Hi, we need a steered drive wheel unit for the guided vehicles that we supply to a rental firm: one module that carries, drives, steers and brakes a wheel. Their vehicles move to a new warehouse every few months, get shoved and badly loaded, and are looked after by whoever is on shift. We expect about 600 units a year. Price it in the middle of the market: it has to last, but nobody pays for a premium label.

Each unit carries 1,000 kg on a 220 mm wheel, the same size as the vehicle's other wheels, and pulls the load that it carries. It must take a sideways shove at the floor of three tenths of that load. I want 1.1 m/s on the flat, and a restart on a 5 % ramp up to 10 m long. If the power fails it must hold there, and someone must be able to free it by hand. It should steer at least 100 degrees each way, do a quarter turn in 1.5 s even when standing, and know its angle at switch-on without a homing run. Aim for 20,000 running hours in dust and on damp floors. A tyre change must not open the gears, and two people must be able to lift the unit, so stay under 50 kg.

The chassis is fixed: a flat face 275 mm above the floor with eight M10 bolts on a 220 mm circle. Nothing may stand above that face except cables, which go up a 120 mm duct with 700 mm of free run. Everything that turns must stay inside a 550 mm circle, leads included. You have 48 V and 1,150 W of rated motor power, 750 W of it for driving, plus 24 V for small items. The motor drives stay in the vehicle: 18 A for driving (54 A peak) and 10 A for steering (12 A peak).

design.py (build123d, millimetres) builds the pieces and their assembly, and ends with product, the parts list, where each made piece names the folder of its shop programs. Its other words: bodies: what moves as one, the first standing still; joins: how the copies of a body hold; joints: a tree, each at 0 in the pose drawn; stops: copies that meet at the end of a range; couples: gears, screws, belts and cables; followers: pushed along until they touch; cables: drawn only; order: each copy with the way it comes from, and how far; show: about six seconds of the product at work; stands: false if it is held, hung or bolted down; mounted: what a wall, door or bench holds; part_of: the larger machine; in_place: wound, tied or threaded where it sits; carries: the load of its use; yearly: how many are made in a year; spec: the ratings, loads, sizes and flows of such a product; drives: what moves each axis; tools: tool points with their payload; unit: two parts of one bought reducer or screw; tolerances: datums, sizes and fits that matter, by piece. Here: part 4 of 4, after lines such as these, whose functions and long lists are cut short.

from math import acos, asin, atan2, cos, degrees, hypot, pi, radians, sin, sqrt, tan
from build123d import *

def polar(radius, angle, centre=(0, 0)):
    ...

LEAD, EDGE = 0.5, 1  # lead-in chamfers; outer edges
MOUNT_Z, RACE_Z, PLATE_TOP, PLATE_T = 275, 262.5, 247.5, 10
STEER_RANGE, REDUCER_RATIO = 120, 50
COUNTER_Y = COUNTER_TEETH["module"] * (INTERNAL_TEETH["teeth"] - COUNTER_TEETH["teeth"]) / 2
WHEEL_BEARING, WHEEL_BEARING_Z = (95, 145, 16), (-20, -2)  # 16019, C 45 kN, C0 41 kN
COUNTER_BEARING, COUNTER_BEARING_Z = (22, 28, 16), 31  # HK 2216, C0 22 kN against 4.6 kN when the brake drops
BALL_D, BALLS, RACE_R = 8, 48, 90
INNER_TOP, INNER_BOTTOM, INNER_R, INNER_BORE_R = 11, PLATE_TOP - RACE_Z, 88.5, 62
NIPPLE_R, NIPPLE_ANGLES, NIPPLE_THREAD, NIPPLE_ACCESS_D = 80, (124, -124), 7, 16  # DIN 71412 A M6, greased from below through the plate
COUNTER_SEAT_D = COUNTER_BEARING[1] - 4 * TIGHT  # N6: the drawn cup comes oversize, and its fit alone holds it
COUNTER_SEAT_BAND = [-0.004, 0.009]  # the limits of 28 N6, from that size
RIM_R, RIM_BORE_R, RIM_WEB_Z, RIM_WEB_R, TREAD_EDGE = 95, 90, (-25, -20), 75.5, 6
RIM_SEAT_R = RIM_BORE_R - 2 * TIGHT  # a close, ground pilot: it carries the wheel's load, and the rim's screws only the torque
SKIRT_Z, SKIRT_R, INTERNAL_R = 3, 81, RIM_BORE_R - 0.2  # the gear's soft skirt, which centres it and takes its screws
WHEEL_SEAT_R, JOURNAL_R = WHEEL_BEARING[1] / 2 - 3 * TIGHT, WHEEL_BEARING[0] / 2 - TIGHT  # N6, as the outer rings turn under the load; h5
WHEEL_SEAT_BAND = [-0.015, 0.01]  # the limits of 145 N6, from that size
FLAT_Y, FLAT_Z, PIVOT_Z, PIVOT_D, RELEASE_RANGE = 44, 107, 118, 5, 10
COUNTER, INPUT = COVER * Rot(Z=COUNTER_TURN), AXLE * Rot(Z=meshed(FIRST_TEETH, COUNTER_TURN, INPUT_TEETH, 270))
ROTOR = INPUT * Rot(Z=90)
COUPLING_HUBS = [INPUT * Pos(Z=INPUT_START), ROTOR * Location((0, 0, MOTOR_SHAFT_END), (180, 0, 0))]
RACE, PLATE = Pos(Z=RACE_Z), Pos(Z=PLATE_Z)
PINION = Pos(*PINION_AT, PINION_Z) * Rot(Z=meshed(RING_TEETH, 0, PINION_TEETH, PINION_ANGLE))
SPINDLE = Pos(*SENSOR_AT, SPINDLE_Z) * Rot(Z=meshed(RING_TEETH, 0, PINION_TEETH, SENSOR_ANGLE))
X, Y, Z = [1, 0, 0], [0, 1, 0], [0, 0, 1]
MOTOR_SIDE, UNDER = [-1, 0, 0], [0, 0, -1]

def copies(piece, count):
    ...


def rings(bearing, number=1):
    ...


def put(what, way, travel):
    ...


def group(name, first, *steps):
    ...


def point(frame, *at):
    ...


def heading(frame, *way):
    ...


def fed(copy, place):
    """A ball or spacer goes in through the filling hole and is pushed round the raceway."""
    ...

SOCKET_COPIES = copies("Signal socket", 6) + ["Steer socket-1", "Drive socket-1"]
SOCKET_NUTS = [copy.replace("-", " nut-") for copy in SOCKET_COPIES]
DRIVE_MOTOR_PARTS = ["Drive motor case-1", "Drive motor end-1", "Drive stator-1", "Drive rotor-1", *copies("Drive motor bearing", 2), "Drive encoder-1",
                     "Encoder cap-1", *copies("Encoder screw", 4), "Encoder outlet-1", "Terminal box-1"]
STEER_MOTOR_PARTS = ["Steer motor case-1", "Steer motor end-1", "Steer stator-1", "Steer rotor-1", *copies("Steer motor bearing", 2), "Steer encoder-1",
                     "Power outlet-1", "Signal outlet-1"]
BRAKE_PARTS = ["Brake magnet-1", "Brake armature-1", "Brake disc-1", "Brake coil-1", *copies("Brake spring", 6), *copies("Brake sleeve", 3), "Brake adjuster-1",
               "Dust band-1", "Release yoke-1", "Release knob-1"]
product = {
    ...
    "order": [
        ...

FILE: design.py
        # The tread cures in its mould onto the grooved, blasted and primed rim
        group("tyre", ["Rim-1"], {"put": ["Tread-1"], "in_place": "poured"}),
        group("wheel", ["Wheel hub-1"],
              put(rings("Wheel"), MOTOR_SIDE, 30), put(rings("Wheel", 2), X, 30), put("Gear dowel-1", X, 20), put("Internal gear-1", X, 20),
              put(copies("Gear screw", 8), MOTOR_SIDE, 40), put("Hollow hub-1", MOTOR_SIDE, 70), put("Bearing spacer-1", X, 30)),
        put("@wheel", MOTOR_SIDE, 75), put(copies("Hub screw", 3), X, 75), put(copies("Hub bolt", 7), MOTOR_SIDE, 85),
        # The tyre goes onto the closed gearbox dry, and comes off the same way once the steering gearmotor is lowered
        put("@tyre", MOTOR_SIDE, 75), put(copies("Rim screw", 8), MOTOR_SIDE, 30),
        group("flange", ["Brake flange-1"], put("Shaft seal-2", MOTOR_SIDE, 15)),
        put("@flange", X, 35), put(copies("Flange screw", 4), X, 25), {"put": ["Brake key-1"], "path": [heading(INPUT, 3.2, 0, 0), [25, 0, 0]]},
        put("Brake hub-1", X, 30), put("Brake circlip-1", X, 10), put(BRAKE_PARTS, X, 30), put(copies("Brake washer", 3), X, 15), put(copies("Brake screw", 3), X, 50),
        group("drive motor", DRIVE_MOTOR_PARTS,
              put("Coupling key-2", heading(ROTOR, 1, 0, 0), 10), put("Coupling hub-2", X, 25), put("Coupling screw-2", heading(COUPLING_HUBS[1], 0, 1, 0), 25)),
        put("@drive motor", MOTOR_SIDE, 45), put(copies("Tie screw", 4), MOTOR_SIDE, 80),
        put(copies("Plate dowel", 2), Z, 15), put("Top gasket-1", Z, 15),
        group("plate", ["Plate-1"],
              put(copies("Ring dowel", 2), Z, 15), put(["Socket bracket-1", "Loom clamp-1"], UNDER, 15), put(copies("Bracket lock washer", 2), UNDER, 40),
              put(copies("Bracket screw", 2) + copies("Loom screw", 2), UNDER, 40)),
        put("@plate", Z, 40), put(copies("Hood screw", 4) + copies("Case screw", 2), Z, 30),
        # While the balls go in, a cross-drilled pin bridges the screw hole that the filling hole crosses
        group("slewing ring", ["Inner ring-1"],
              put("Ring seal-1", UNDER, 15), put("Ring seal-2", Z, 15), put("Outer ring-1", Z, 30),
              *(step for k in range(BALLS, 0, -1) for step in (fed(f"Ball spacer-{k}", k - 0.5), fed(f"Ball-{k}", k - 1))),
              put("Filling plug-1", X, 35), put("Plug pin-1", UNDER, 25), put(copies("Grease nipple", 2), UNDER, 15), put(copies("Cam", 2), UNDER, 10), put(copies("Cam screw", 4), UNDER, 15)),
        put("@slewing ring", Z, 20), put(copies("Ring screw", 8), Z, 40),
        group("gearmotor", ["Reducer barrel-1", "Reducer adapter-1", "Reducer input-1", "Reducer output-1"],
              put(STEER_MOTOR_PARTS, UNDER, 35), put(copies("Steer motor screw", 4), UNDER, 85), put("Clamp screw-1", Y, 45), put("Pinion key-1", heading(PINION, 1, 0, 0), 10)),
        put("@gearmotor", UNDER, 40), put(copies("Reducer screw", 4), Z, 50), put("Steering pinion-1", Z, 40), put("Pinion cap-1", Z, 10), put("Pinion screw-1", Z, 20),
        group("sensor", ["Angle sensor-1", "Sensor shaft-1"],
              put("Sensor spindle-1", Z, 20), put("Spindle set screw-1", heading(SPINDLE, 1, 0, 0), 15), put("Spindle key-1", heading(SPINDLE, 1, 0, 0), 10)),
        put("@sensor", UNDER, 40), put(copies("Sensor screw", 2), Z, 50), put("Sensor cup-1", UNDER, 80), put(copies("Cup screw", 4), Z, 55),
        put("Sensor gear-1", Z, 25), put("Spindle circlip-1", Z, 10),
        put(["Left switch-1", "Switch elbow-1", "Plunger-1", "Roller-1"], Z, 40), put(["Right switch-1", "Switch elbow-2", "Plunger-2", "Roller-2"], Z, 40), put(copies("Switch screw", 4), Z, 25),
        {"put": SOCKET_COPIES, "path": [[23, 0, 0], [0, 0, -32], [-150, 0, 0]]}, put(SOCKET_NUTS, MOTOR_SIDE, 25),
        put(copies("Cable clip", 2), UNDER, 10), put(["Saddle base-1", "Cable saddle-1"], UNDER, 10), put(copies("Clip screw", 2) + copies("Saddle screw", 2), UNDER, 15),
    ],
    "show": [
        {"move": {"wheel": 360}, "seconds": 1.2, "steady": True},
        {"move": {"steer": STEER_RANGE, "wheel": 720}, "seconds": 1.5},
        {"move": {"steer": -STEER_RANGE, "wheel": 1260}, "seconds": 2.8},
        {"move": {"steer": 0, "wheel": 1440}, "seconds": 1.5},
        {"move": {"brake release": RELEASE_RANGE}, "seconds": 0.4},
        {"move": {"brake release": 0}, "seconds": 0.3},
    ],
    "tools": [{"on": "Outer ring-1", "at": [0, 0, MOUNT_Z], "payload_kg": 1000}],
    "carries": [{"on": ["Tread-1"], "newtons": 9810, "way": Z}],
    "tolerances": {
        "Rim": {"features": [{"at": [RIM_BORE_R, 0, (RIM_WEB_Z[1] + SKIRT_Z) / 2], "size": "JS6"}]},
        "Wheel hub": {"features": [{"at": [RIM_SEAT_R, 0, (RIM_WEB_Z[1] + SKIRT_Z) / 2], "size": "js5"},
                                   *({"at": [WHEEL_SEAT_R, 0, z + WHEEL_BEARING[2] / 2], "size": WHEEL_SEAT_BAND} for z in WHEEL_BEARING_Z)]},
        "Housing": {"features": [{"at": [COUNTER_SEAT_D / 2, COUNTER_Y, COUNTER_BEARING_Z + COUNTER_BEARING[2] / 2], "size": COUNTER_SEAT_BAND}]},
    },
    "spec": {
        "grams": 42000,
        "size": [None, None, MOUNT_Z],
        "mates": [["Outer ring-1", "PCD 220"]],
        "volts": 48,
        "watts": 1150,
        "flows": [{"of": "grease", "in": point(RACE, *polar(NIPPLE_R, angle), INNER_BOTTOM - NIPPLE_THREAD), "out": point(RACE, *polar(RACE_R - BALL_D / 2 - EDGE, angle), 0), "bore": 1.5}
                  for angle in NIPPLE_ANGLES],
        # The brake's 8 Nm through 28:1, the steering's peak, and 0.3 of the wheel's load from the side
        "loads": [{"joint": "wheel", "newton_metres": 224}, {"joint": "steer", "newton_metres": 260}, {"on": "Tread-1", "newtons": 2940, "way": X, "at": [0, 0, 0]}],
    },
}
